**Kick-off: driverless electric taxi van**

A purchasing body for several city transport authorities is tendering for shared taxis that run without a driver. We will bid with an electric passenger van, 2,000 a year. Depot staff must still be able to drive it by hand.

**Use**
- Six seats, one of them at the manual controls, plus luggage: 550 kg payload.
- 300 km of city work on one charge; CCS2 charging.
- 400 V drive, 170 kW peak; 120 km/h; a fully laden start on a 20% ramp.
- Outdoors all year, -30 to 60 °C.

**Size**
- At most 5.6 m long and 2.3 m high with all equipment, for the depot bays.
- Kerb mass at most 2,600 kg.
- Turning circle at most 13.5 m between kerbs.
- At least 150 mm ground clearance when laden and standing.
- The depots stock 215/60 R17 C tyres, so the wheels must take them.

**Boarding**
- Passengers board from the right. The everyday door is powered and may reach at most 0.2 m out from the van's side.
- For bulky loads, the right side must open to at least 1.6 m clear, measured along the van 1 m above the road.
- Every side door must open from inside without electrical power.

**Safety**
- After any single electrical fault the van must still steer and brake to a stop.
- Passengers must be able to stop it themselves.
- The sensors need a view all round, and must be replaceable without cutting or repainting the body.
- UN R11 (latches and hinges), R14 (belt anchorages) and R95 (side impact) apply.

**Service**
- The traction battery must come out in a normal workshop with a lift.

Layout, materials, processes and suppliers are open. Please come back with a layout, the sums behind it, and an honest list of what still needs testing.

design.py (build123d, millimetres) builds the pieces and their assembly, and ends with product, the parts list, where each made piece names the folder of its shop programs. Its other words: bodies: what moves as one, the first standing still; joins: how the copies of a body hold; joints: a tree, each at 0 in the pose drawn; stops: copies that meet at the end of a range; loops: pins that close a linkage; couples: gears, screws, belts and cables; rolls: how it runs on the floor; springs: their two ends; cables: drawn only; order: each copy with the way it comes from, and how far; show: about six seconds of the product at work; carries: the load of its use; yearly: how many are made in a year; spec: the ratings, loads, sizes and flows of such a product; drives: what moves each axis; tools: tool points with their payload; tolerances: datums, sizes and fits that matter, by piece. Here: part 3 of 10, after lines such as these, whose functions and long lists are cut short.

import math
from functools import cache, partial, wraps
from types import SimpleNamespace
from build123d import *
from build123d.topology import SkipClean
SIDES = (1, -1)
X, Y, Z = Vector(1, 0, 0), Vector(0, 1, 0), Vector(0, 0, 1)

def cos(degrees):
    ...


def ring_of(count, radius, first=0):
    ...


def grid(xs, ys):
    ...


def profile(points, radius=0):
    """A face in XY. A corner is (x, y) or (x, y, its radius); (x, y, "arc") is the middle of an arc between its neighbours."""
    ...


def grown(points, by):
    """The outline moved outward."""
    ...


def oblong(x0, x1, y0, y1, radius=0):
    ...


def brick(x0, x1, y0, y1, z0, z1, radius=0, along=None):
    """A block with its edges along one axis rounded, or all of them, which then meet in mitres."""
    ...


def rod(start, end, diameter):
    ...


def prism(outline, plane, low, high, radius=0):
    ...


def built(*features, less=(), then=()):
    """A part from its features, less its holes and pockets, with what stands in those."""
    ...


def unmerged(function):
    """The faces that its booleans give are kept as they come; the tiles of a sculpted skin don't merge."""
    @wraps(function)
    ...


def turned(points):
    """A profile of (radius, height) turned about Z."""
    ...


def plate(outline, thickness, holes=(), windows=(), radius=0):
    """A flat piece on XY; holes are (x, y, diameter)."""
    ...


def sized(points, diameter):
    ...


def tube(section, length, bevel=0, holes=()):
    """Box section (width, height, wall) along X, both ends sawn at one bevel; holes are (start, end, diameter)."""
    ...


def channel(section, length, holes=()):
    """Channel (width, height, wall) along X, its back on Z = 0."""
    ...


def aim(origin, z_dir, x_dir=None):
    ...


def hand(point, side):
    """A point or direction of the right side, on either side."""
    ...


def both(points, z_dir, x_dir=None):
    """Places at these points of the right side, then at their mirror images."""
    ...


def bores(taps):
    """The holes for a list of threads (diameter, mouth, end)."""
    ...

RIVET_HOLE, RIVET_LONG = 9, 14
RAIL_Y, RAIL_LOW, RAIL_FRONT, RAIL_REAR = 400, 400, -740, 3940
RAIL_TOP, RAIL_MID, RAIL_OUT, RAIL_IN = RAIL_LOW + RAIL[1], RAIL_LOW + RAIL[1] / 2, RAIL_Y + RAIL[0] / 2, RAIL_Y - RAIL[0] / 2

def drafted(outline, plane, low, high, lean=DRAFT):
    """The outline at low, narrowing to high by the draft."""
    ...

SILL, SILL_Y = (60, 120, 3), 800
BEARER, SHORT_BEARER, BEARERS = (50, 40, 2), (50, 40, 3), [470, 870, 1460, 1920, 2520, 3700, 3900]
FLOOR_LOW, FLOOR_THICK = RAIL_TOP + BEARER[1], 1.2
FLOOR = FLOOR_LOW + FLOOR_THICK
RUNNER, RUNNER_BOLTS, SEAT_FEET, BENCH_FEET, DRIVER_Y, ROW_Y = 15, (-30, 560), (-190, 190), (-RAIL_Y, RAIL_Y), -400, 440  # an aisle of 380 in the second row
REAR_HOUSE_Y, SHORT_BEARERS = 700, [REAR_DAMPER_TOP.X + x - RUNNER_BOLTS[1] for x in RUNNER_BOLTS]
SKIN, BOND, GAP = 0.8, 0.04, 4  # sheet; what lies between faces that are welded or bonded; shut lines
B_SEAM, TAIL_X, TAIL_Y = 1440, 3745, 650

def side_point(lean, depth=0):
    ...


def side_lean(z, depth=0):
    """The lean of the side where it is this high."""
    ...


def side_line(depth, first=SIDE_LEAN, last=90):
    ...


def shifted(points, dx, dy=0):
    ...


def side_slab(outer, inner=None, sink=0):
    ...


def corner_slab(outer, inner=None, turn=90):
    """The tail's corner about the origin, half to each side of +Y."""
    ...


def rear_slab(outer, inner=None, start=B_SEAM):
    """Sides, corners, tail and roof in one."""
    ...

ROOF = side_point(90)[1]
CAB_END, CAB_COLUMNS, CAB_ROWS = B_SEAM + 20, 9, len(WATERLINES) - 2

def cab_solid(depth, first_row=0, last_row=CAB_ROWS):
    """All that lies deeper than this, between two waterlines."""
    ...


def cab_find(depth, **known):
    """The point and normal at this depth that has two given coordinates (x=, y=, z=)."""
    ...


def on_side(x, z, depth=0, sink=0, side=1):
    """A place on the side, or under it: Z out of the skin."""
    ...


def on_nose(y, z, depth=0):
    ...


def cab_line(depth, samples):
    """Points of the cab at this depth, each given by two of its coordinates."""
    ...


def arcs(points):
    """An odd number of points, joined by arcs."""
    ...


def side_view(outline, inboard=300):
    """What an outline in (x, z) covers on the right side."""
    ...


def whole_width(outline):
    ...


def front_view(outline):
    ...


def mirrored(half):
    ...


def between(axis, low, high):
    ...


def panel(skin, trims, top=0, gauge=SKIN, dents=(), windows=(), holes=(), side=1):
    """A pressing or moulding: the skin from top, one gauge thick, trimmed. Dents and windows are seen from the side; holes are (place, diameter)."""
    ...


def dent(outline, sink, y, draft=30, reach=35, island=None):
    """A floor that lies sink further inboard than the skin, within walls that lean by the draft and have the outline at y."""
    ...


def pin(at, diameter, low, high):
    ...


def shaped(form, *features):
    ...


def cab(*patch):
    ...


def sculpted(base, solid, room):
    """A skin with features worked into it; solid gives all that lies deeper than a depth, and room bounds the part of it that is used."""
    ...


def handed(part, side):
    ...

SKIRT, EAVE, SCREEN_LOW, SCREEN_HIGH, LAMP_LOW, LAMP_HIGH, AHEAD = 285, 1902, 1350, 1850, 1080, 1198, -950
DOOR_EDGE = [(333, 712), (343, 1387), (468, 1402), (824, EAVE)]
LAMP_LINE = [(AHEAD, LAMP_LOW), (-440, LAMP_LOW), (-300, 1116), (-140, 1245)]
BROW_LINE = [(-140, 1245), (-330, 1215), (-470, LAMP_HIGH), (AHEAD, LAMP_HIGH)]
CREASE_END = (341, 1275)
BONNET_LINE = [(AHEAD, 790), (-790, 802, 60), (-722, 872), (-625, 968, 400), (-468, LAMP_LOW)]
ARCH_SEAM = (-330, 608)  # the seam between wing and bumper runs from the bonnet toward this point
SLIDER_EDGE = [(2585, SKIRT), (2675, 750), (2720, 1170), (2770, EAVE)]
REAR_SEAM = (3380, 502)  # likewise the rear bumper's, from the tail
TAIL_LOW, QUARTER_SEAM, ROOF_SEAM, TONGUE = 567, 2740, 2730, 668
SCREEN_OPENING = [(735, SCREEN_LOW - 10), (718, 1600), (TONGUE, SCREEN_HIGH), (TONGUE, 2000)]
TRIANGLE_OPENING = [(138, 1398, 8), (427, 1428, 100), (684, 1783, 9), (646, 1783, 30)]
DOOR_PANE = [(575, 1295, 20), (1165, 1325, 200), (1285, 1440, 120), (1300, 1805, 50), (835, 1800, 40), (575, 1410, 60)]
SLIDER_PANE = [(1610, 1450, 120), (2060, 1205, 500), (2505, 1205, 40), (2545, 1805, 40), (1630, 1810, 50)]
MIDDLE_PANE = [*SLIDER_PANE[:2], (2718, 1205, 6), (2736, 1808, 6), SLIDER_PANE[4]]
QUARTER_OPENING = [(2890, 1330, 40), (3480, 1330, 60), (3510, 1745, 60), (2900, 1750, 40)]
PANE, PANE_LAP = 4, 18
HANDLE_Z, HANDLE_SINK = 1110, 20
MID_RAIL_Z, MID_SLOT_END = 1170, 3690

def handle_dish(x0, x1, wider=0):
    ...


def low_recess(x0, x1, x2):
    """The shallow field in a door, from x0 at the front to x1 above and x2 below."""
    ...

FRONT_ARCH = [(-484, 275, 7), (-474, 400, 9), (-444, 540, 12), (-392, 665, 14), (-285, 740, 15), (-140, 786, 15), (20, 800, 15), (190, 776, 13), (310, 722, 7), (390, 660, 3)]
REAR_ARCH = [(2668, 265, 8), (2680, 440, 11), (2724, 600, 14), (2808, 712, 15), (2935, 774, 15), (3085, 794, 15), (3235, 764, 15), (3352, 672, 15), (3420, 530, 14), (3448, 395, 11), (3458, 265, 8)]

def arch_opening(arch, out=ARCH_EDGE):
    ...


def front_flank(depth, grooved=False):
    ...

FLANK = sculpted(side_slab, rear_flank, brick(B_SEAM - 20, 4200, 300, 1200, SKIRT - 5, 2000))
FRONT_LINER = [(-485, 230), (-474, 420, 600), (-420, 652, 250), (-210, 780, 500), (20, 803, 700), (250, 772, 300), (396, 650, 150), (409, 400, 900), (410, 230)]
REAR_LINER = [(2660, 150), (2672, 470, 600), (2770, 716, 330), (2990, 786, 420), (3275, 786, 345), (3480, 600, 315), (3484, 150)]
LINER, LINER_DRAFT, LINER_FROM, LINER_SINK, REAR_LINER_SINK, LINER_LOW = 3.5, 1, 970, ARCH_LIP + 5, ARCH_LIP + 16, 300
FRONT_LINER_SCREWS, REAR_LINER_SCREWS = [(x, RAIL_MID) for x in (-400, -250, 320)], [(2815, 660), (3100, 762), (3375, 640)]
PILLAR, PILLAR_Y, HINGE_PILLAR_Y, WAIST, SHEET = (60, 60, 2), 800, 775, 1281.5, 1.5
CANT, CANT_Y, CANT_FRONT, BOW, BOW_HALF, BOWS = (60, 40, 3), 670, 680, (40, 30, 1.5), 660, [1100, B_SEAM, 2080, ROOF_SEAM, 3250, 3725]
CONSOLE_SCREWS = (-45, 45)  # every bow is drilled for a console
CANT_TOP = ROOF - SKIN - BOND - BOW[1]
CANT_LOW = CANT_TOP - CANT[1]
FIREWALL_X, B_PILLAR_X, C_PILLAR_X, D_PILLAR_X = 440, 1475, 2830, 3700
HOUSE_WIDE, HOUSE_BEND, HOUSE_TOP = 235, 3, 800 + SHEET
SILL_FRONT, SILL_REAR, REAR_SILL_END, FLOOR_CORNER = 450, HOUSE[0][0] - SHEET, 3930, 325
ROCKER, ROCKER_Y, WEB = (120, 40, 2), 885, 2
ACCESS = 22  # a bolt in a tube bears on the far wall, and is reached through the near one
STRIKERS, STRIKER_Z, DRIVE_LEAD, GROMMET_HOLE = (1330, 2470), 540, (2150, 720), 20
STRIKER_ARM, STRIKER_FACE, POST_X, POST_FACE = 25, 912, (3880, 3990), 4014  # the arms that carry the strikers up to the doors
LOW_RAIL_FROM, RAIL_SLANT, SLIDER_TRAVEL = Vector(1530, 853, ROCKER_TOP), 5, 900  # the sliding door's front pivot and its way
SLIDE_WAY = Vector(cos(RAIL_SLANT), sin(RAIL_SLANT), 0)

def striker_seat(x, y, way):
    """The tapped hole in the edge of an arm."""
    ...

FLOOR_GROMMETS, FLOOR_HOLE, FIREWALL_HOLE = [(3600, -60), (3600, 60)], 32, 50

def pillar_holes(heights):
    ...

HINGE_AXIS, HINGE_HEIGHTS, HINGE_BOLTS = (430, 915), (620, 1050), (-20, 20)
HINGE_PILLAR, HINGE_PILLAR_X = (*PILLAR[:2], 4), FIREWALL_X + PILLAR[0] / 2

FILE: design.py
@cache
def make_hinge_pillar():
    return tube(HINGE_PILLAR, WAIST - SHEET - FLOOR, holes=pillar_holes([z + dz - FLOOR for z in HINGE_HEIGHTS for dz in HINGE_BOLTS]))

STRUT = (40, 40, 3)
UPPER_PILLAR, SCREEN_STRUT, DOOR_STRUT = (Vector(0, CANT_Y - PILLAR_Y, CANT_LOW - WAIST), Vector(870, CANT_Y - 735, CANT_LOW - WAIST), Vector(425, CANT_Y - HINGE_PILLAR_Y, CANT_LOW - WAIST))


def leaning(section, rise):
    """A tube between two level faces."""
    return tube(section, rise.length, rise.get_angle(Z))


def leaning_at(x, y, rise, sides=SIDES):
    way = rise.normalized()
    return [aim((x, s * y, WAIST), hand((way * way.Z - Z).normalized(), s), hand(way, s)) for s in sides]


@cache
def make_upper_pillar():
    return leaning(PILLAR, UPPER_PILLAR)


@cache
def make_screen_pillar():
    return leaning(STRUT, SCREEN_STRUT)


@cache
def make_door_pillar():
    return leaning(STRUT, DOOR_STRUT)


PILLARS = [(B_PILLAR_X, [-1]), (C_PILLAR_X, SIDES), (D_PILLAR_X, SIDES)]  # the right side has no B pillar


def skin_between(low, high):
    depth = SKIN + BOND
    return side_line(depth, side_lean(low, depth), side_lean(high, depth))


@cache
def make_lower_web():
    low, high, inner = HOUSE_TOP + 20, MID_RAIL_Z - 45, PILLAR_Y + 10
    return plate([(inner, low), *skin_between(low, high), (inner, high)], WEB, [(895, 900, 70), (890, 1030, 70)])


@cache
def make_upper_web():
    low, cant, high = MID_RAIL_Z + 45, CANT_Y + CANT[0] / 2, ROOF - 4
    return plate([(PILLAR_Y + 10, low), *skin_between(low, high), (cant, CANT_TOP), (cant, CANT_LOW), (cant - 20, CANT_LOW), (PILLAR_Y + 10, WAIST)], WEB, [(878, 1290, 50), (835, 1480, 50), (790, 1670, 50)])

TAIL_POST, TAIL_POST_Y = 3, TAIL_Y + 0.5


@cache
def make_tail_post():
    """Backs the rear door's hinges, and is its jamb; a tab at its top sticks in the roof rail."""
    foot, inner, low, high = TAIL_X + FLOOR_CORNER - 4, 3950, CANT_LOW + CANT[2], CANT_TOP - CANT[2]
    edge = shifted(skin_between(TAIL_LOW + 3, high), TAIL_X - TAIL_Y)
    return plate([(inner, FLOOR), (foot, FLOOR), (foot, TAIL_LOW + 3), *edge, (TAIL_X - 70, high), (TAIL_X - 70, low), (TAIL_X + 5, low), (inner, WAIST, 300)], TAIL_POST)

TOP_RAIL_FROM, TOP_RAIL_BOLTS = Vector(LOW_RAIL_FROM.X, 650, CANT_LOW), (45, 430)


def cant_rail(bolts=()):
    at = lambda p, z: (p.X - CANT_FRONT, p.Y - CANT_Y, z - CANT[1] / 2)
    return tube(CANT, TAIL_X - CANT_FRONT, holes=[(at(p, 0), at(p, 5), RIVET_HOLE) for p in (TOP_RAIL_FROM + SLIDE_WAY * along for along in bolts)])


@cache
def make_right_roof_rail():
    return cant_rail(TOP_RAIL_BOLTS)


@cache
def make_left_roof_rail():
    return cant_rail()


@cache
def make_roof_header():
    return tube(CANT, 2 * CANT_Y - CANT[0])


@cache
def make_roof_bow():
    return tube(BOW, 2 * BOW_HALF, holes=[((BOW_HALF + y, 0, -BOW[1] / 2), (BOW_HALF + y, 0, 5 - BOW[1] / 2), 3.8) for y in CONSOLE_SCREWS])


# ---------------------------------------------------------------- motor bay

FIREWALL_HALF, CARRIER_X, CARRIER, TRAY_Z, TRAY = HINGE_PILLAR_Y + PILLAR[0] / 2, -440, 3, 700, 3
BAY_FRONT, BAY_REAR = CARRIER_X + CARRIER, FIREWALL_X - SHEET
UPPER_RAIL, UPPER_RAIL_Y, SHELF_Z, WING_BOLTS = (60, 60, 3), 745, 806, (-350, -150, 250)
BRAKE_UNITS, BRAKE_FEET, HEATER_FEET = [(-590, 1010), (-130, 1010)], [(-60, 0), (60, 0)], grid((80, 560), (960, 1200))  # on the firewall, in (y, z)
PEDAL_Z, WASHER_AT, WASHER_FEET = 770, (-360, 1150), grid((-70, 70), (-50, 50))
COLUMN_FEET, PEDAL_FEET, FIREWALL_GROMMETS = grid((DRIVER_Y - 45, DRIVER_Y + 45), (965, 1035)), grid((DRIVER_Y - 20, DRIVER_Y + 140), (PEDAL_Z - 20, PEDAL_Z + 35)), [(-690, 620), (690, 620)]
CHARGER_AT, LOW_BATTERIES, COMPRESSOR_AT, PUMP_AT = (-240, 0), [(290, 130), (290, -130)], (45, -200), (95, 200)  # on the tray, in (x, y)
CHARGER_FEET, FOOT_CLAMP, SMALL_FEET, TRAY_WINDOW = grid((-130, 130), (-130, 130)), 98, [(0, -60), (0, 60)], oblong(-40, 130, -80, 80, 25)
TRAY_SCREWS = shifted(CHARGER_FEET, *CHARGER_AT) + [p for at in (COMPRESSOR_AT, PUMP_AT) for p in shifted(SMALL_FEET, *at)]
FOOT_CLAMPS = [(x, y + s * FOOT_CLAMP) for x, y in LOW_BATTERIES for s in SIDES]
FIREWALL_SCREWS = [p for at in BRAKE_UNITS for p in shifted(BRAKE_FEET, *at)] + HEATER_FEET + shifted(WASHER_FEET, *WASHER_AT)
LAMP_SCREWS, BAND_SCREWS, LAMP_LEADS = [(590, 1135), (700, 1135)], [(-300, 1135), (300, 1135)], [(-645, 1135), (645, 1135), (0, 1135)]
WIPERS = [(-530, 1296), (80, 1296)]  # spindles, in (y, z)
RIB_Y, NECK, BONNET_PIVOT, BONNET_SWING, BONNET_CATCH = 412, 8, (-468, 1130), 45, (-470, 870)  # swan-neck hinges behind the nose band, and a latch under each
NECK_Y, CATCH_Y = RIB_Y - BOND - NECK / 2, RIB_Y + 20
BONNET_BOLTS = [(NECK_Y + dy, BONNET_PIVOT[1] - 10) for dy in (-24, 24)] + [(CATCH_Y, BONNET_CATCH[1] + dz) for dz in (-28, 28)]
AIR_DUCT, DECK_LEADS = oblong(170, 470, 1160, 1240, 20), [(-90, s * 690) for s in SIDES]
DEMIST, DEMIST_X, DEMIST_INLET, DEMIST_HOSE, DEMIST_SLOTS = (80, 40, 2), -25, 190, 45, range(-600, 601, 150)
HATCH, HATCH_LAP, HATCH_SCREWS = oblong(60, 395, -650, 300, 25), 25, grid((48, 407), (-600, -175, 250))
DASH_SCREWS, TAPPING_PILOT, TAPPING_HOLE = grid((-690, -230, 20, 690), (1127, 1270)), 3.8, 5.5  # through the dashboard's flange
HORN_AT, HORN_FEET = (-650, 920), [(-20, 0), (20, 0)]


@cache
def make_firewall():
    low, top = RAIL_TOP, WAIST - SHEET
    return plate(oblong(-FIREWALL_HALF, FIREWALL_HALF, low, top), SHEET, sized(FIREWALL_SCREWS, 7) + sized(COLUMN_FEET + PEDAL_FEET, 9) + sized(FIREWALL_GROMMETS, FIREWALL_HOLE) + [(0, 1200, GROMMET_HOLE)] + sized(DASH_SCREWS, TAPPING_PILOT), [AIR_DUCT])


@cache
def make_dash_deck():
    edge = cab_line(SKIN + BOND, [*({"y": y, "z": WAIST} for y in (*range(0, 640, 40), *range(640, 780, 14))), *({"x": x, "z": WAIST} for x in (*range(-216, -20, 14), *range(-20, 320, 55)))])
    points = [(p.X, p.Y) for p in edge]
    back, inner = FIREWALL_X + HINGE_PILLAR[1], FIREWALL_HALF - HINGE_PILLAR[0]
    end = [(points[-1][0], FIREWALL_HALF), (back, FIREWALL_HALF), (back, inner), (FIREWALL_X, inner)]  # an ear caps each hinge pillar
    other = lambda points: [(x, -y) for x, y in points[::-1]]
    necks = [on_nose(y, z) for y, z in WIPERS]
    holes = [(*tuple((at * Pos(0, 0, -20)).position)[:2], 60) for at in necks] + sized(DECK_LEADS, GROMMET_HOLE)
    return plate(arcs(other(points[1:]) + points) + end + other(end), SHEET, holes + sized(HATCH_SCREWS, RIVET_HOLE), [HATCH, *(oblong(DEMIST_X - 5, DEMIST_X + 5, y - 55, y + 55, 4) for y in DEMIST_SLOTS)])


@cache
def make_lamp_carrier():
    reach = UPPER_RAIL_Y + UPPER_RAIL[0] / 2
    outline = mirrored([(RAIL_OUT, RAIL_TOP), (RAIL_OUT, 770, 30), (reach, SHELF_Z - 6), (reach, 1040, 10), (712, 1160, 10)])
    return plate(outline, CARRIER, sized(mirrored(LAMP_SCREWS + BONNET_BOLTS) + BAND_SCREWS + shifted(HORN_FEET, *HORN_AT), 7) + sized(LAMP_LEADS, GROMMET_HOLE), [oblong(-350, 350, 550, TRAY_Z - 25, 25), oblong(-385, 385, TRAY_Z + 30, 1060, 40)])


@cache
def make_equipment_tray():
    return plate(oblong(BAY_FRONT, BAY_REAR, -RAIL_IN, RAIL_IN), TRAY, sized(TRAY_SCREWS + THERMAL_FEET, 7) + sized(FOOT_CLAMPS, RIVET_HOLE), [TRAY_WINDOW])


@cache
def make_upper_rail():
    low = -UPPER_RAIL[1] / 2
    return tube(UPPER_RAIL, BAY_REAR - BAY_FRONT, holes=[((x - BAY_FRONT, 0, low), (x - BAY_FRONT, 0, low + 5), RIVET_HOLE) for x in WING_BOLTS])


DECK_RAIL, DECK_RAIL_Y, DECK_RAIL_FRONT, SCREEN_FOOT = (80, 60, 3), 755, -180, -145  # under the feet of both front pillars, on a post over the upper rail
DECK_RAIL_LOW = WAIST - SHEET - DECK_RAIL[1]


@cache
def make_deck_rail():
    return tube(DECK_RAIL, BAY_REAR - DECK_RAIL_FRONT)


@cache
def make_deck_post():
    return tube(UPPER_RAIL, DECK_RAIL_LOW - SHELF_Z - UPPER_RAIL[1])


@cache
def make_demist_duct():
    """A channel under the deck's slots, closed at its ends by the deck's rails."""
    half = DECK_RAIL_Y - DECK_RAIL[0] / 2
    return channel(DEMIST, 2 * half, [((half + DEMIST_INLET, 0, 0), (half + DEMIST_INLET, 0, DEMIST[2]), DEMIST_HOSE)])


@cache
def make_service_hatch():
    """Over the coolant, brake and washer fluids' caps; it lies on butyl cord."""
    return plate(grown(HATCH, HATCH_LAP), SHEET, sized(HATCH_SCREWS, 7))


CROSS_BEAM, CROSS_BEAM_Z, COLUMN_PLATE = (50, 50, 3), 895, 10


@cache
def make_cross_beam():
    """Between the hinge pillars; carries the column and the pedals."""
    return tube(CROSS_BEAM, 2 * HINGE_PILLAR_Y - PILLAR[0])


@cache
def make_column_plate():
    return plate([(DRIVER_Y - 70, 725, 15), (DRIVER_Y + 170, 725, 15), (DRIVER_Y + 170, 925, 15), (DRIVER_Y + 80, 1070, 15), (DRIVER_Y - 70, 1070, 15)], COLUMN_PLATE, sized(COLUMN_FEET + PEDAL_FEET, 9))

BEAM_HALF, HOLDER = 560, 3
FRONT_BOSSES, REAR_BOSSES = [(775, 640), (690, 400)], [(600, 530), (600, 390)]  # of the bumpers, in (y, z)
RADAR_FEET = (-35, 35)


@cache
def make_crash_beam():
    return tube(SILL, 2 * BEAM_HALF, holes=[((BEAM_HALF + y, 0, 0), (BEAM_HALF + y, s * SILL[0] / 2, 0), d) for y in RADAR_FEET for s, d in ((1, 7), (-1, ACCESS))])


@cache
def make_front_bumper_holder():
    return plate([(RAIL_OUT, RAIL_LOW), (670, 380, 15), (712, 380, 15), (768, 414, 15), (792, 662, 15), (740, 662, 15), (RAIL_OUT, RAIL_TOP)], HOLDER, sized(FRONT_BOSSES, 6) + [(660, 490, 130)])


@cache
def make_rear_bumper_holder():
    return plate([(RAIL_OUT, RAIL_LOW), (580, 368, 15), (625, 368, 15), (625, 552, 15), (580, 552, 15), (RAIL_OUT, RAIL_TOP)], HOLDER, sized(REAR_BOSSES, 6))


# ---------------------------------------------------------------- pressed panels of the shell

ROOT_GAP = 0.17  # where two skins are welded edge to edge
SIDE_TOP = EAVE - ROOT_GAP


def cowl_form():
    outline = [*BROW_LINE[::-1], CREASE_END, *shifted([DOOR_EDGE[1], (5, SCREEN_LOW), (AHEAD, SCREEN_LOW)], 0, -ROOT_GAP)]
    return panel(cab(-7, 7, 11, 16), [whole_width(outline), between("x", -1000, CREASE_END[0] - 2)], holes=[(on_nose(y, z), 16) for y, z in WIPERS])


@cache
def make_cowl():
    return shaped(cowl_form())


def cab_side_form(side):
    outline = [(-300, SCREEN_LOW), (5, SCREEN_LOW), *DOOR_EDGE[1:-1], (DOOR_EDGE[-1][0], SIDE_TOP), (-300, SIDE_TOP)]
    return panel(cab(3, 7, 14, 21), [side_view(outline), front_view([*SCREEN_OPENING, (1000, 2000), (1000, SCREEN_LOW - 10)])], windows=[TRIANGLE_OPENING], side=side)


@cache
def make_right_cab_side():
    return shaped(cab_side_form(1))


@cache
def make_left_cab_side():
    return shaped(cab_side_form(-1))


FRONT_LIDAR_X, REAR_LIDAR_X, CORNER_LIDAR, FINS = 765, 3615, (895, 615), (1630, 2600)
LIDAR_FEET, CORNER_LIDAR_FEET, LEAD_HOLE = [(0, -40), (0, 40)], [(-35, 0), (35, 0)], 14
BAR_SCREWS, REAR_POD_SCREWS = [(x, s * y) for s in SIDES for x, y in ((790, 190), (780, 440), (900, 440))], [(REAR_LIDAR_X + x, s * y) for s in SIDES for x, y in ((-85, 45), (50, 93))]  # hold the sensors' covers


def roof_holes(points, diameter):
    return [(Pos(x, y, ROOF), diameter) for x, y in points]


def front_roof_form():
    tongue = mirrored([(TONGUE - ROOT_GAP, SCREEN_HIGH), (TONGUE - ROOT_GAP, EAVE), (1000, EAVE), (1000, 2000)])
    lidars = [(FRONT_LIDAR_X, 0)] + [(CORNER_LIDAR[0], s * CORNER_LIDAR[1]) for s in SIDES]
    screws = shifted(LIDAR_FEET, *lidars[0]) + [p for at in lidars[1:] for p in shifted(CORNER_LIDAR_FEET, *at)]
    return panel(cab(-CAB_COLUMNS, CAB_COLUMNS, 18, CAB_ROWS), [prism(tongue, Plane.YZ, 0, B_SEAM)], holes=roof_holes(screws, 7) + roof_holes(lidars, LEAD_HOLE) + roof_holes(BAR_SCREWS, 6))


def middle_roof_form():
    return panel(rear_slab, [brick(B_SEAM, ROOF_SEAM - ROOT_GAP, -1000, 1000, EAVE, 2000)], holes=roof_holes([(x, 0) for x in FINS], 15))


def rear_roof_form():
    return panel(rear_slab, [brick(ROOF_SEAM, 4200, -1000, 1000, EAVE, 2000)], holes=roof_holes(shifted(LIDAR_FEET, REAR_LIDAR_X), 7) + roof_holes([(REAR_LIDAR_X, 0)], LEAD_HOLE) + roof_holes(REAR_POD_SCREWS, 6) + [(on_tail(0, STOP_LAMP_Z), 8)])


@cache
def make_front_roof():
    return shaped(front_roof_form())


@cache
def make_middle_roof():
    return shaped(middle_roof_form())


@cache
def make_rear_roof():
    return shaped(rear_roof_form())


REAR_SIDE = [(B_SEAM + GAP / 2, SKIRT), (2800, SKIRT), REAR_SEAM, (TAIL_X, TAIL_LOW), (TAIL_X, SIDE_TOP), (B_SEAM + GAP / 2, SIDE_TOP)]


def middle_panel_form():
    return panel(FLANK, [side_view(REAR_SIDE) - arch_opening(REAR_ARCH), between("x", 0, QUARTER_SEAM - ROOT_GAP)], dents=[low_recess(1590, 2690, 2560), handle_dish(1125, 1497)], windows=[grown(MIDDLE_PANE[:2] + [(2690, 1205, 50), (2700, 1808, 50)] + MIDDLE_PANE[4:], -PANE_LAP)], side=-1)


def quarter_form(side):
    if side < 0:
        return panel(FLANK, [side_view(REAR_SIDE) - arch_opening(REAR_ARCH), between("x", QUARTER_SEAM, 4000)], windows=[QUARTER_OPENING], side=-1)
    foot, knee, waist, top = shifted(SLIDER_EDGE, GAP / 2)
    slot = [(waist[0], MID_RAIL_Z + 11), (MID_SLOT_END, MID_RAIL_Z + 11, 8), (MID_SLOT_END, MID_RAIL_Z - 11, 8), (waist[0] - 1, MID_RAIL_Z - 11)]
    return panel(FLANK, [side_view([foot, *REAR_SIDE[1:-1], (top[0], SIDE_TOP), *slot, knee]) - arch_opening(REAR_ARCH)], windows=[QUARTER_OPENING])


@cache
def make_middle_panel():
    return shaped(middle_panel_form())


@cache
def make_right_quarter_panel():
    return shaped(quarter_form(1))


@cache
def make_left_quarter_panel():
    return shaped(quarter_form(-1))


TAIL_LAMP_LOW, TAIL_LAMP_HIGH = 947, 1396


def on_corner(z):
    return Pos(-2000, -TAIL_Y) * on_side(2000, z)


TAIL_LAMP_SCREWS = [on_corner(TAIL_LAMP_LOW + 70), on_corner(TAIL_LAMP_HIGH - 70)]


def corner_form():
    return panel(corner_slab, [between("z", TAIL_LOW, SIDE_TOP)], holes=[*((at, 7) for at in TAIL_LAMP_SCREWS), (on_corner(MID_RAIL_Z), LEAD_HOLE)])


@cache
def make_corner_panel():
    return shaped(corner_form())


# ---------------------------------------------------------------- wings and bonnet

WING_SENSOR, CHARGE_FLAP = (187, 980), [(-252, 830, 70), (-250, 1012, 35), (-470, 1000, 120), (-570, 940, 40), (-566, 832, 25)]
DOOR_RELIEF = [(333, 718), (326, 706), (326, 660)]  # the corner of the door swings in here
WING_SENSOR_SCREWS = [(WING_SENSOR[0], WING_SENSOR[1] + dz) for dz in (-50, 50)]
BONNET_SKIN, WING_LINE = cab(-5, 5, 4, 11), [(-448, 1042), (-232, 756)]  # a line is pressed into the left wing, across the place of the right one's flap


def wing_groove(depth):
    (x0, z0), (x1, z1) = WING_LINE
    places = [on_side(x0 + (x1 - x0) * k / 6, z0 + (z1 - z0) * k / 6) for k in range(7)]
    across_line = [Plane(at.position, at.z_axis.direction.cross(Vector(x1 - x0, 0, z1 - z0)), Vector(x1 - x0, 0, z1 - z0)) for at in places]
    deep = [-1.5, 2.5, 3, 3, 3, 3, 3]
    return Solid.make_loft([(plane * profile([(0, -d - 1.4 * depth), (8, 8 - d - 1.4 * depth), (-8, 8 - d - 1.4 * depth)])).outer_wire() for plane, d in zip(across_line, deep)])


def left_flank(depth):
    return front_flank(depth, True)


def wing_form(side):
    outline = [*DOOR_RELIEF, ARCH_SEAM, *BONNET_LINE[2:], *LAMP_LINE[1:], CREASE_END]
    skin = sculpted(None, front_flank if side > 0 else left_flank, brick(-740, 345, 600, 1200, 590, 1295))
    holes = [*((on_side(*p), 7) for p in WING_SENSOR_SCREWS), (on_side(*WING_SENSOR), LEAD_HOLE)]
    return panel(skin, [side_view(inset(outline)) - arch_opening(FRONT_ARCH)], windows=[CHARGE_FLAP] if side > 0 else [], holes=holes, side=side)


def inset(outline, by=GAP / 2):
    """A panel's outline within its shut lines."""
    moved = grown([p[:2] for p in outline], -by)
    return [(*q, *p[2:]) for p, q in zip(outline, moved)]


@cache
def make_right_wing():
    return shaped(wing_form(1))


@cache
def make_left_wing():
    return shaped(wing_form(-1))


@cache
def make_wing_shelf():
    edge = cab_line(SKIN + BOND, [{"x": x, "z": SHELF_Z} for x in range(-420, 301, 45)])
    inner = UPPER_RAIL_Y - 20
    return plate([(edge[0].X, inner), *arcs([(p.X, p.Y) for p in edge]), (edge[-1].X, inner)], SHEET, [(x, UPPER_RAIL_Y, 7) for x in WING_BOLTS])


def bonnet_form():
    return panel(BONNET_SKIN, [whole_width(inset([*BONNET_LINE, LAMP_LINE[0]]))])


@cache
def make_bonnet():
    return shaped(bonnet_form())


def carrier_taps(points, side=1):
    return [(6, (CARRIER_X, side * y, z), (CARRIER_X - 14, side * y, z)) for y, z in points]


NECK_BOLTS, CATCH_PIN = [(-560, 995), (-605, 985)], 8
NECK_TAPS = [(6, (x, -NECK / 2, z), (x, NECK / 2, z)) for x, z in NECK_BOLTS]
BONNET_HINGE_TAPS, BONNET_LATCH_TAPS = (carrier_taps([(y - middle, z) for y, z in bolts]) for middle, bolts in ((NECK_Y, BONNET_BOLTS[:2]), (CATCH_Y, BONNET_BOLTS[2:])))


@cache
def make_bonnet_rib():
    edge, (x, z) = cab_line(SKIN + BOND, [{"y": RIB_Y + WEB, "z": z} for z in range(830, 1051, 10)]), BONNET_CATCH
    outline = [*arcs([(p.X, p.Z) for p in edge]), (-540, 1010, 20), (-510, 915, 60), (x + 16, z + 16, 12), (x + 16, z - 16, 12), (-700, z - 16, 200)]
    return plate(outline, WEB, [(-610, 915, 70), (x, z, CATCH_PIN), *sized(NECK_BOLTS, 7)])


@cache
def make_bonnet_hinge():
    """The foot, with the balance spring and the stops in its two drums."""
    x, z = BONNET_PIVOT
    foot = brick(CARRIER_X - 15, CARRIER_X, -34, 34, z - 24, z + 22, 4, Axis.X)
    cheeks = [prism([(x - 18, z - 18, 17), (CARRIER_X - 1, z - 18), (CARRIER_X - 1, z + 18), (x - 18, z + 18, 17)], Plane.XZ, *sorted((s * (NECK / 2 + 0.1), s * 16))) for s in SIDES]
    return built(foot, *cheeks, less=[brick(x, CARRIER_X - 6, -NECK / 2 - 0.1, NECK / 2 + 0.1, z - 30, z + 30), *bores(BONNET_HINGE_TAPS)], then=[rod((x, -6, z), (x, 6, z), 10)])


@cache
def make_bonnet_neck():
    x, z = BONNET_PIVOT
    outline = [(x - 11, z + 11, 10), (-466, 1012, 40), (-560, 1008), (-620, 995, 10), (-615, 970, 10), (-555, 982), (-444, 988, 62), (x + 10, z + 11, 10)]
    return built(prism(outline, Plane.XZ, -NECK / 2, NECK / 2), less=[rod((x, -6, z), (x, 6, z), 10.1), *bores(NECK_TAPS)])


@cache
def make_bonnet_latch():
    """The claw in its mouth is not drawn."""
    x, z = BONNET_CATCH
    mouth = [(x - 30, z - 12), (x - 12, z - 5), (x + CATCH_PIN / 2 + 0.1, z - 5, 4), (x + CATCH_PIN / 2 + 0.1, z + 5, 4), (x - 12, z + 6), (x - 30, z + 14)]
    return built(brick(x - 24, CARRIER_X, -11, 11, z - 40, z + 40, 5, Axis.Y), less=[prism(mouth, Plane.XZ, -12, 12), *bores(BONNET_LATCH_TAPS)])


@cache
def make_bonnet_striker():
    return turned([(0, -3), (7, -3), (7, 0), (CATCH_PIN / 2 - BOND, 0), (CATCH_PIN / 2 - BOND, 35), (CATCH_PIN / 2 - 1, 36), (0, 36)])


# ---------------------------------------------------------------- wheel arch liners

REAR_LINER_Y, REAR_LINER_FLANGE = REAR_HOUSE_Y + SHEET, 48
# In (x, z): the way for wishbones, shaft and tie rod; the slot for tower and strut; the notch in which the door's edge swings.
ARM_WINDOW, STRUT_SLOT, STRUT_SLOT_Y, DOOR_NOTCH, DOOR_NOTCH_Y = [(-520, 200), (440, 200), (440, 405), (245, 405), (215, 560), (-175, 560), (-205, 405), (-520, 405)], oblong(-66, 96, 500, 900), 700, oblong(296, 430, 580, 800), 828
DOOR_ROOM, DOOR_ROOM_Y = oblong(380, 440, 240, 600), 936  # room for the open door


def liner_dome(outline, y, wall):
    """From the face y of the body that it lies on to beyond the skin; the wheel's room if wall is 0."""
    over = 40 * math.tan(math.radians(LINER_DRAFT))
    return drafted(grown(outline, wall + over), Plane.XZ, -LINER_FROM - 40, wall - LINER - y - BOND, LINER_DRAFT)


def from_inboard(outline, y, reach):
    """A window that the inboard half of the mould forms."""
    return drafted(outline, Plane.XZ, 10 - y, -reach, LINER_DRAFT)


def liner_foot(y, low):
    return prism([(y - 10, low + 8), (1020, low - 2), (1020, 100), (y - 10, 100)], Plane.YZ, -600, 3600)


@unmerged
def front_liner():
    """Its outside with the windows cut, the wheel's room, and all that lies inboard of its edge."""
    windows = [from_inboard(ARM_WINDOW, RAIL_OUT, RAIL_OUT + LINER + 2), from_inboard(STRUT_SLOT, RAIL_OUT, STRUT_SLOT_Y), liner_foot(RAIL_OUT, LINER_LOW)]
    inboard = (Pos(0, -LINER_SINK, 0) * cab_solid(0, 0, 7) & brick(-540, 460, 400, 1100, 260, 850)) - [drafted(notch, Plane.XZ, -1020, -y, LINER_DRAFT) for notch, y in ((DOOR_NOTCH, DOOR_NOTCH_Y), (DOOR_ROOM, DOOR_ROOM_Y))]
    return liner_dome(FRONT_LINER, RAIL_OUT, LINER) - windows, liner_dome(FRONT_LINER, RAIL_OUT, 0), inboard

@unmerged
def rear_liner():
    windows = [from_inboard(grown(REAR_LINER, -REAR_LINER_FLANGE), REAR_LINER_Y, REAR_LINER_Y + LINER + 2), liner_foot(REAR_LINER_Y, LINER_LOW)]
    return liner_dome(REAR_LINER, REAR_LINER_Y, LINER) - windows, liner_dome(REAR_LINER, REAR_LINER_Y, 0), Pos(0, -REAR_LINER_SINK, 0) * rear_slab(0)


def liner_places(screws, y):
    return [aim((x, y, z), Y) for x, z in screws]


def liner(solids, screws, y, side):
    outside, room, inboard = solids
    return handed(built(outside & inboard, less=[room, *(pin(at, 7, -1, LINER + 1) for at in liner_places(screws, y))]), side)


@cache
def make_front_liner(side):
    """Closes the motor bay and the door's hinges against spray."""
    return liner(front_liner(), FRONT_LINER_SCREWS, RAIL_OUT, side)


@cache
def make_rear_liner(side):
    return liner(rear_liner(), REAR_LINER_SCREWS, REAR_LINER_Y, side)


LINER_NUTS = [aim((x, s * y, z), Y * s) for screws, y in ((FRONT_LINER_SCREWS, RAIL_OUT), (REAR_LINER_SCREWS, REAR_LINER_Y)) for s in SIDES for x, z in screws]


# ---------------------------------------------------------------- doors: a skin and a pressed inner panel, whose box round the window is the hidden pillar

DOOR_SKIN, DOOR_SINK, INNER_TOP, POCKET_Y, POCKET_DRAFT, POCKET_FRONT = cab(5, 9, 1, 21), 50, SKIN + BOND, 890, 3, 465
INNER = 1.5  # the inner panels carry hinges and latches
INNER_FACE = INNER_TOP + INNER + BOND
SLIDER_FRONT, INNER_REAR = B_SEAM + 2, B_SEAM - 6  # room for the sliding door's front edge to swing in behind the front door
FRONT_DOOR, FRONT_INNER = (inset([(432, SKIRT - 3), (410, 500, "arc"), (333, 700), *DOOR_EDGE[1:], (rear, EAVE), (rear, SKIRT - 3)], 3) for rear in (B_SEAM, INNER_REAR))
SLIDER = inset([(SLIDER_FRONT, SKIRT - 2), (SLIDER_EDGE[0][0], SKIRT - 2), *SLIDER_EDGE[1:], (SLIDER_FRONT, EAVE)])
REAR_DOOR_X = 2325  # a rear door has the side's section, and is drawn on the side
REAR_DOOR = inset(oblong(REAR_DOOR_X - TAIL_Y / 2, REAR_DOOR_X + TAIL_Y / 2, TAIL_LOW + 2, EAVE - 2))
REAR_DOOR_AT = [Pos(TAIL_X - TAIL_Y, REAR_DOOR_X + s * TAIL_Y / 2) * Rot(0, 0, -90) for s in SIDES]
REAR_PANE, REAR_LATCH_Z = oblong(REAR_DOOR_X - 240, REAR_DOOR_X + 240, 1260, 1790, 50), 660
DISH, HANDLE_POSTS, HANDLE_LEAD, LATCH_SCREWS, LATCH_MOUTH = (1125, 1770), (-85, 85), -68, (-30, 30), 32
MIRROR_SCREWS, MIRROR_LEAD, DOOR_LEAD, SLIDER_LEAD, CINCH_LEAD = [(524, 1262), (540, 1305)], (546, 1276), (550, 840), (1620, 560), (2460, 1080)
DOOR_CARD_SCREWS, SLIDER_CARD_SCREWS = grid((640, 980, 1320), (645, 1185)), grid((1560, 1950, 2340), (645, 1163))


def handle_at(x, z=HANDLE_Z, sink=HANDLE_SINK, depth=-BOND, posts=HANDLE_POSTS):
    front, rear = (on_side(x + dx, z, depth, sink) for dx in posts)
    along, out = (rear.position - front.position).normalized(), on_side(x, z).z_axis.direction
    return aim((front.position + rear.position) / 2, out - along * out.dot(along), along)


def latch_at(x, z=STRIKER_Z):
    return on_side(x, z, INNER_TOP - BOND, DOOR_SINK)


def cabin_face(x, z):
    """On the cabin's side of a door's box: Z into the cabin."""
    return handle_at(x, z, DOOR_SINK, INNER_FACE, LATCH_SCREWS) * Rot(180, 0, 0)


def other_side(at):
    """The mirror image of a place, for a piece that is symmetric about its own XZ plane."""
    return aim(hand(at.position, -1), hand(at.z_axis.direction, -1), hand(at.x_axis.direction, -1))


def paired(places):
    return [*places, *map(other_side, places)]


def spaced(at, offsets):
    return [at * Pos(x, 0) for x in offsets]


DOOR_HANDLE, SLIDER_HANDLE, REAR_HANDLE = handle_at(1275), handle_at(1615), handle_at(REAR_DOOR_X, sink=0)
DOOR_LATCH, SLIDER_LATCH, REAR_LATCH = latch_at(STRIKERS[0]), latch_at(STRIKERS[1]), latch_at(REAR_DOOR_X, REAR_LATCH_Z)
DOOR_RELEASE, SLIDER_RELEASE = cabin_face(1000, 1235), cabin_face(1640, 1250)


def on_doors(front, slider, rear):
    """A fitting's places on the right and left front door, the sliding door and the two rear doors."""
    return [*paired([front]), slider, *(at * rear for at in REAR_DOOR_AT)]


def door_skin(skin, outline, pane, handle, dents=(), holes=(), side=1):
    return panel(skin, [side_view(outline)], dents=dents, windows=[grown(pane, -PANE_LAP)], holes=[*((at, 7) for at in spaced(handle, (*HANDLE_POSTS, HANDLE_LEAD))), *holes], side=side)


def door_inner(skin, outline, pane, latch, pocket, hatches, dents=(), releases=(), leads=(), side=1, links=(), card=()):
    box = dent(pocket, DOOR_SINK, POCKET_Y, POCKET_DRAFT, 110, grown(pane, -4))
    holes = [(latch, LATCH_MOUTH), *((at, 7) for at in spaced(latch, LATCH_SCREWS)), *((latch_at(*p), GROMMET_HOLE) for p in leads)]
    holes += [(at * Pos(x, 0), TAPPING_PILOT if x else 10) for at in releases for x in (0, *LATCH_SCREWS)] + [(latch_at(*p), 10) for p in links] + [(latch_at(*p), TAPPING_PILOT) for p in card]
    return panel(skin, [side_view(outline)], INNER_TOP, INNER, [box, *dents], [grown(pane, -PANE_LAP), *hatches], holes, side)


def door_dish(side, wider=0):
    return handle_dish(DISH[0], DISH[1] if side > 0 else 1497, wider)


def front_door_form(side):
    holes = [*((on_side(*p), 7) for p in MIRROR_SCREWS), (on_side(*MIRROR_LEAD), 10)]
    return door_skin(DOOR_SKIN, FRONT_DOOR, DOOR_PANE, DOOR_HANDLE, [door_dish(side)] + [low_recess(490, 1360, 1365)] * (side > 0), holes, side)


def front_inner_form(side):
    pocket = [(POCKET_FRONT, 380, 30), (1395, 380, 30), (1395, 1845, 30), (840, 1845, 30), (POCKET_FRONT, 1330, 30)]
    return door_inner(DOOR_SKIN, FRONT_INNER, DOOR_PANE, DOOR_LATCH, pocket, [oblong(620, 1380, 660, 1170, 30), oblong(511, 555, 1245, 1320, 12)], [door_dish(side, 1.5)], [DOOR_RELEASE], [DOOR_LEAD], side, [TOP_LATCH_LEAD] * (side > 0), DOOR_CARD_SCREWS)


def slider_form():
    return door_skin(side_slab, SLIDER, SLIDER_PANE, SLIDER_HANDLE, [door_dish(1), low_recess(1500, 2570, 2530)])


def slider_inner_form():
    pocket = [(1478, 360, 30), (2565, 360, 30), (2642, 750, 300), (2732, 1862, 30), (1478, 1862, 30)]
    return door_inner(side_slab, SLIDER, SLIDER_PANE, SLIDER_LATCH, pocket, [oblong(1510, 2380, 660, 1150, 30)], [door_dish(1, 1.5)], [SLIDER_RELEASE], [SLIDER_LEAD, CINCH_LEAD], card=SLIDER_CARD_SCREWS)


def rear_door_form():
    return door_skin(side_slab, REAR_DOOR, REAR_PANE, REAR_HANDLE)


def rear_inner_form():
    return door_inner(side_slab, REAR_DOOR, REAR_PANE, REAR_LATCH, oblong(REAR_DOOR_X - 298, REAR_DOOR_X + 298, 600, 1862, 30), [oblong(REAR_DOOR_X - 150, REAR_DOOR_X + 150, 900, 1160, 30)])


@cache
def make_right_door_skin():
    return shaped(front_door_form(1))


@cache
def make_left_door_skin():
    return shaped(front_door_form(-1))


@cache
def make_right_door_inner():
    return shaped(front_inner_form(1))


@cache
def make_left_door_inner():
    return shaped(front_inner_form(-1))


@cache
def make_sliding_door_skin():
    return shaped(slider_form())


@cache
def make_sliding_door_inner():
    return shaped(slider_inner_form())


@cache
def make_rear_door_skin():
    return shaped(rear_door_form())


@cache
def make_rear_door_inner():
    return shaped(rear_inner_form())

CARD = 2


def sunk(skin):
    return lambda outer, inner=None, sink=0: Pos(0, -DOOR_SINK, 0) * skin(outer, inner, sink)


def card_places(screws):
    """On a card's face, Z into the cabin."""
    return [on_side(x, z, INNER_FACE + CARD, DOOR_SINK) * Rot(180, 0, 0) for x, z in screws]


def door_card_form(side):
    """Covers the service hatch."""
    return panel(sunk(cab(6, 9, 2, 12)), [side_view(oblong(590, 1392, 630, 1200))], INNER_FACE, CARD, holes=[(at, TAPPING_HOLE) for at in card_places(DOOR_CARD_SCREWS)], side=side)


def slider_card_form():
    return panel(sunk(side_slab), [side_view(oblong(1485, 2410, 630, 1175))], INNER_FACE, CARD, holes=[(at, TAPPING_HOLE) for at in card_places(SLIDER_CARD_SCREWS)])


@cache
def make_right_door_card():
    return shaped(door_card_form(1))


@cache
def make_left_door_card():
    return shaped(door_card_form(-1))


@cache
def make_sliding_door_card():
    return shaped(slider_card_form())

HANDLE_TAPS, LATCH_TAPS = [(6, (x, 0, 0), (x, 0, 14)) for x in HANDLE_POSTS], [(6, (x, 0, 0), (x, 0, 14)) for x in LATCH_SCREWS]


@cache
def make_door_handle():
    return built(brick(-122, 122, -17, 17, 19, 38, 8), *(rod((x, 0, 0), (x, 0, 22), 18) for x in HANDLE_POSTS), brick(HANDLE_POSTS[0], HANDLE_LEAD + 8, -8, 8, 0.6, 22, 4, Axis.Z), less=bores(HANDLE_TAPS))


@cache
def make_door_latch():
    return built(brick(-42, 42, -22, 22, 0, 32, 5, Axis.Z), less=[rod((0, 0, 0), (0, 0, 29), LATCH_MOUTH), *bores(LATCH_TAPS)])


RELEASE_SEAT = 8


@cache
def make_inside_release():
    """Pulls the latch open through its cable, with or without power."""
    bezel = brick(-62, 62, -22, 22, 1, 26, 10, Axis.Z) - brick(-54, 54, -16, 16, 17, 26, 6, Axis.Z)
    return built(bezel, *(rod((x, 0, 0), (x, 0, 2), 14) for x in LATCH_SCREWS), brick(-56, 20, 7, 15, 21, 26), less=[rod((x, 0, low), (x, 0, 17), d) for x in LATCH_SCREWS for low, d in ((0, 5.5), (RELEASE_SEAT, 11))])


STRIKER_LONG = 38
STRIKER_THREAD = [(14, (0, 0, 0), (0, 0, -20))]


@cache
def make_striker():
    pin = turned([(0, -20), (7, -20), (7, 0), (9, 0), (9, 9), (6.5, 13), (6.5, STRIKER_LONG - 6), (8, STRIKER_LONG - 5), (8, STRIKER_LONG - 1.2), (6.8, STRIKER_LONG), (0, STRIKER_LONG)])
    return built(pin, prism(ring_of(6, 12 / cos(30)), Plane.XY, 0, 6))


@cache
def make_striker_post():
    """Stands in a slot of the floor, on the last cross-member and the rear crash beam."""
    (front, rear), bearer, z = POST_X, BEARERS[-1] + BEARER[0] / 2, REAR_LATCH_Z
    outline = [(front, FLOOR_LOW), (bearer, FLOOR_LOW), (bearer, RAIL_TOP), (rear, RAIL_TOP), (rear, FLOOR + 15), (POST_FACE, z - 24), (POST_FACE, z + 20, 5), (POST_FACE - 45, z + 20, 5), (front, FLOOR + 15)]
    return built(plate(outline, STRIKER_ARM), less=[striker_seat(POST_FACE, z, -X)])


DOOR_POST, POST_DEEP, BEAM_DEEP, DOOR_POSTS, DOOR_BEAM_Z = 10, 10, 16, (1373, 1490), 800
TOP_LATCH, TOP_LATCH_HIGH, LATCH_CARRIER, TOP_LATCH_LEAD = (1352, 1765), 100, (55, 40, 4), (1340, 1680)


def box_point(x, z, depth=INNER_TOP - 0.1, sink=DOOR_SINK):
    """On the floor of a door's box, on its outer side."""
    return (cab_find(depth, x=x, z=z)[0] if x < B_SEAM else Vector(x, *side_point(side_lean(z, depth), depth))) - Y * sink


def door_post(x):
    """Its outer edge steps in behind the handle's dish."""
    inner = [box_point(x + DOOR_POST, z) for z in range(420, 1801, 30)]
    outer = [box_point(x, z, POST_DEEP - 4 * dish, (HANDLE_SINK + 1) * dish) for z, dish in (*((z, 0) for z in range(1800, 1219, -58)), (1185, 1), (1110, 1), (1035, 1), *((z, 0) for z in range(1000, 419, -58)))]
    return plate([*arcs([(p.Y, p.Z) for p in inner]), *((p.Y, p.Z) for p in outer)], DOOR_POST)


@cache
def make_front_door_post():
    return door_post(DOOR_POSTS[0])


@cache
def make_sliding_door_post():
    return door_post(DOOR_POSTS[1])


def door_beam(first, last):
    """Against intrusion; the door's leads pass between it and the skin."""
    xs = [first + (last - first) * k / 16 for k in range(17)]
    edge = lambda *where: [tuple(box_point(x, DOOR_BEAM_Z, *where))[:2] for x in xs]
    return plate([*arcs(edge()), *arcs(edge(BEAM_DEEP, 0)[::-1])], DOOR_POST)


@cache
def make_front_door_beam():
    return door_beam(JAMB_X + 15, DOOR_POSTS[0])


@cache
def make_sliding_door_beam():
    return door_beam(DOOR_POSTS[1] + DOOR_POST, 2625)


def top_latch_place():
    """The carrier's back, with Z toward the door and X upward; its legs stand on the box."""
    (x, z), half, high = TOP_LATCH, LATCH_CARRIER[0] / 2, TOP_LATCH_HIGH / 2
    a, b, c, d = (box_point(x + dx, z + dz, INNER_FACE + 0.03) for dx, dz in grid((-half, half), (-high, high)))
    up = (c + d - a - b).normalized()
    out = up.cross(b + d - a - c).normalized()
    return aim((a + b + c + d) / 4 - out * LATCH_CARRIER[1], out, up)


TOP_CARRIER_AT = top_latch_place()
TOP_LATCH_AT = TOP_CARRIER_AT * Pos(0, 0, LATCH_CARRIER[2])
TOP_STRIKER = (TOP_LATCH_AT * Pos(0, 0, 10)).position - Y * (STRIKER_LONG - 9)


@cache
def make_latch_carrier():
    holes = [(0, LATCH_MOUTH), *((x, 7) for x in LATCH_SCREWS)]
    return channel(LATCH_CARRIER, TOP_LATCH_HIGH, [((TOP_LATCH_HIGH / 2 + x, 0, 0), (TOP_LATCH_HIGH / 2 + x, 0, LATCH_CARRIER[2]), d) for x, d in holes])


@cache
def make_striker_hanger():
    """Under the right roof rail."""
    _, y, z = TOP_STRIKER
    inner, outer = CANT_Y - CANT[0] / 2 + 4, CANT_Y + CANT[0] / 2 - 4
    outline = [(inner, CANT_LOW), (y - 48, z - 18, 15), (y, z - 18, 5), (y, z + 14), (outer, z + 45), (outer, CANT_LOW)]
    return built(plate(outline, STRIKER_ARM), less=[striker_seat(y, z, -X)])


SIDE_STRIKERS = [*both([(STRIKERS[0], STRIKER_FACE, STRIKER_Z)], Y, X), aim((STRIKERS[1], STRIKER_FACE, STRIKER_Z), Y, X)]
REAR_STRIKERS = both([(POST_FACE, TAIL_Y / 2, REAR_LATCH_Z)], X, Z)


# ---------------------------------------------------------------- hinges

DOOR_SWING, REAR_SWING, KNUCKLE_EYE, HINGE_PIN = 70, 180, 24, 10
HINGE_BACK, HINGE_BOLT_X = FIREWALL_HALF - HINGE_AXIS[1], HINGE_PILLAR_X - HINGE_AXIS[0]
HINGE_TAPS = [(8, (HINGE_BOLT_X, HINGE_BACK, z), (HINGE_BOLT_X, HINGE_BACK + 16, z)) for z in HINGE_BOLTS]
HINGE_AT = [aim((HINGE_AXIS[0], s * HINGE_AXIS[1], z), Z * s, X) for s in SIDES for z in HINGE_HEIGHTS]


def hinge_fork(half, *leaf):
    return built(*leaf, rod((0, 0, -half), (0, 0, half), KNUCKLE_EYE), less=[rod((0, 0, -12), (0, 0, 12), KNUCKLE_EYE + 1), rod((0, 0, -half), (0, 0, half), HINGE_PIN + 0.1)])


def hinge_tongue(half, *leaf):
    return built(*leaf, rod((0, 0, -11.95), (0, 0, 11.95), KNUCKLE_EYE), rod((0, 0, -half), (0, 0, half), HINGE_PIN))


@cache
def make_door_hinge_fork():
    return built(hinge_fork(32, brick(-10, 8, HINGE_BACK, 0, -32, 32), brick(0, 66, HINGE_BACK, HINGE_BACK + 16, -32, 32)), less=bores(HINGE_TAPS))


@cache
def make_door_hinge_tongue():
    wall = lambda y: POCKET_FRONT - HINGE_AXIS[0] + (POCKET_Y - HINGE_AXIS[1] - y) * math.tan(math.radians(POCKET_DRAFT)) - (INNER + BOND) / cos(POCKET_DRAFT)
    leaf = [prism([(0, 2), (wall(20) - 2, 2), (wall(20) - 2, 20), (0, 11)], Plane.XY, -11.95, 11.95), prism([(26, 2), (wall(2), 2), (wall(30), 30), (26, 30)], Plane.XY, -35, 35)]
    stops = [brick(8, 17, -22, 3, -11, 11), Rot(0, 0, -DOOR_SWING) * brick(-19, -10, -22, 3, -11, 11)]
    return hinge_tongue(32, *leaf, *stops)

REAR_CROWN, REAR_HINGE_Y, REAR_STANDOFF = 60, TAIL_Y - GAP / 2, 34
REAR_FEET = [Vector(TAIL_X - TAIL_Y + y, REAR_HINGE_Y, z) for y, z in (side_point(side_lean(z), -REAR_CROWN - BOND) for z in (760, 1600))]
REAR_AXIS = (REAR_FEET[1] - REAR_FEET[0]).normalized()
REAR_OUT = Y.cross(REAR_AXIS)
REAR_HINGE_AT = [aim(hand(p + REAR_OUT * (REAR_STANDOFF - REAR_CROWN), s), REAR_AXIS * s, REAR_OUT) for s in SIDES for p in REAR_FEET]
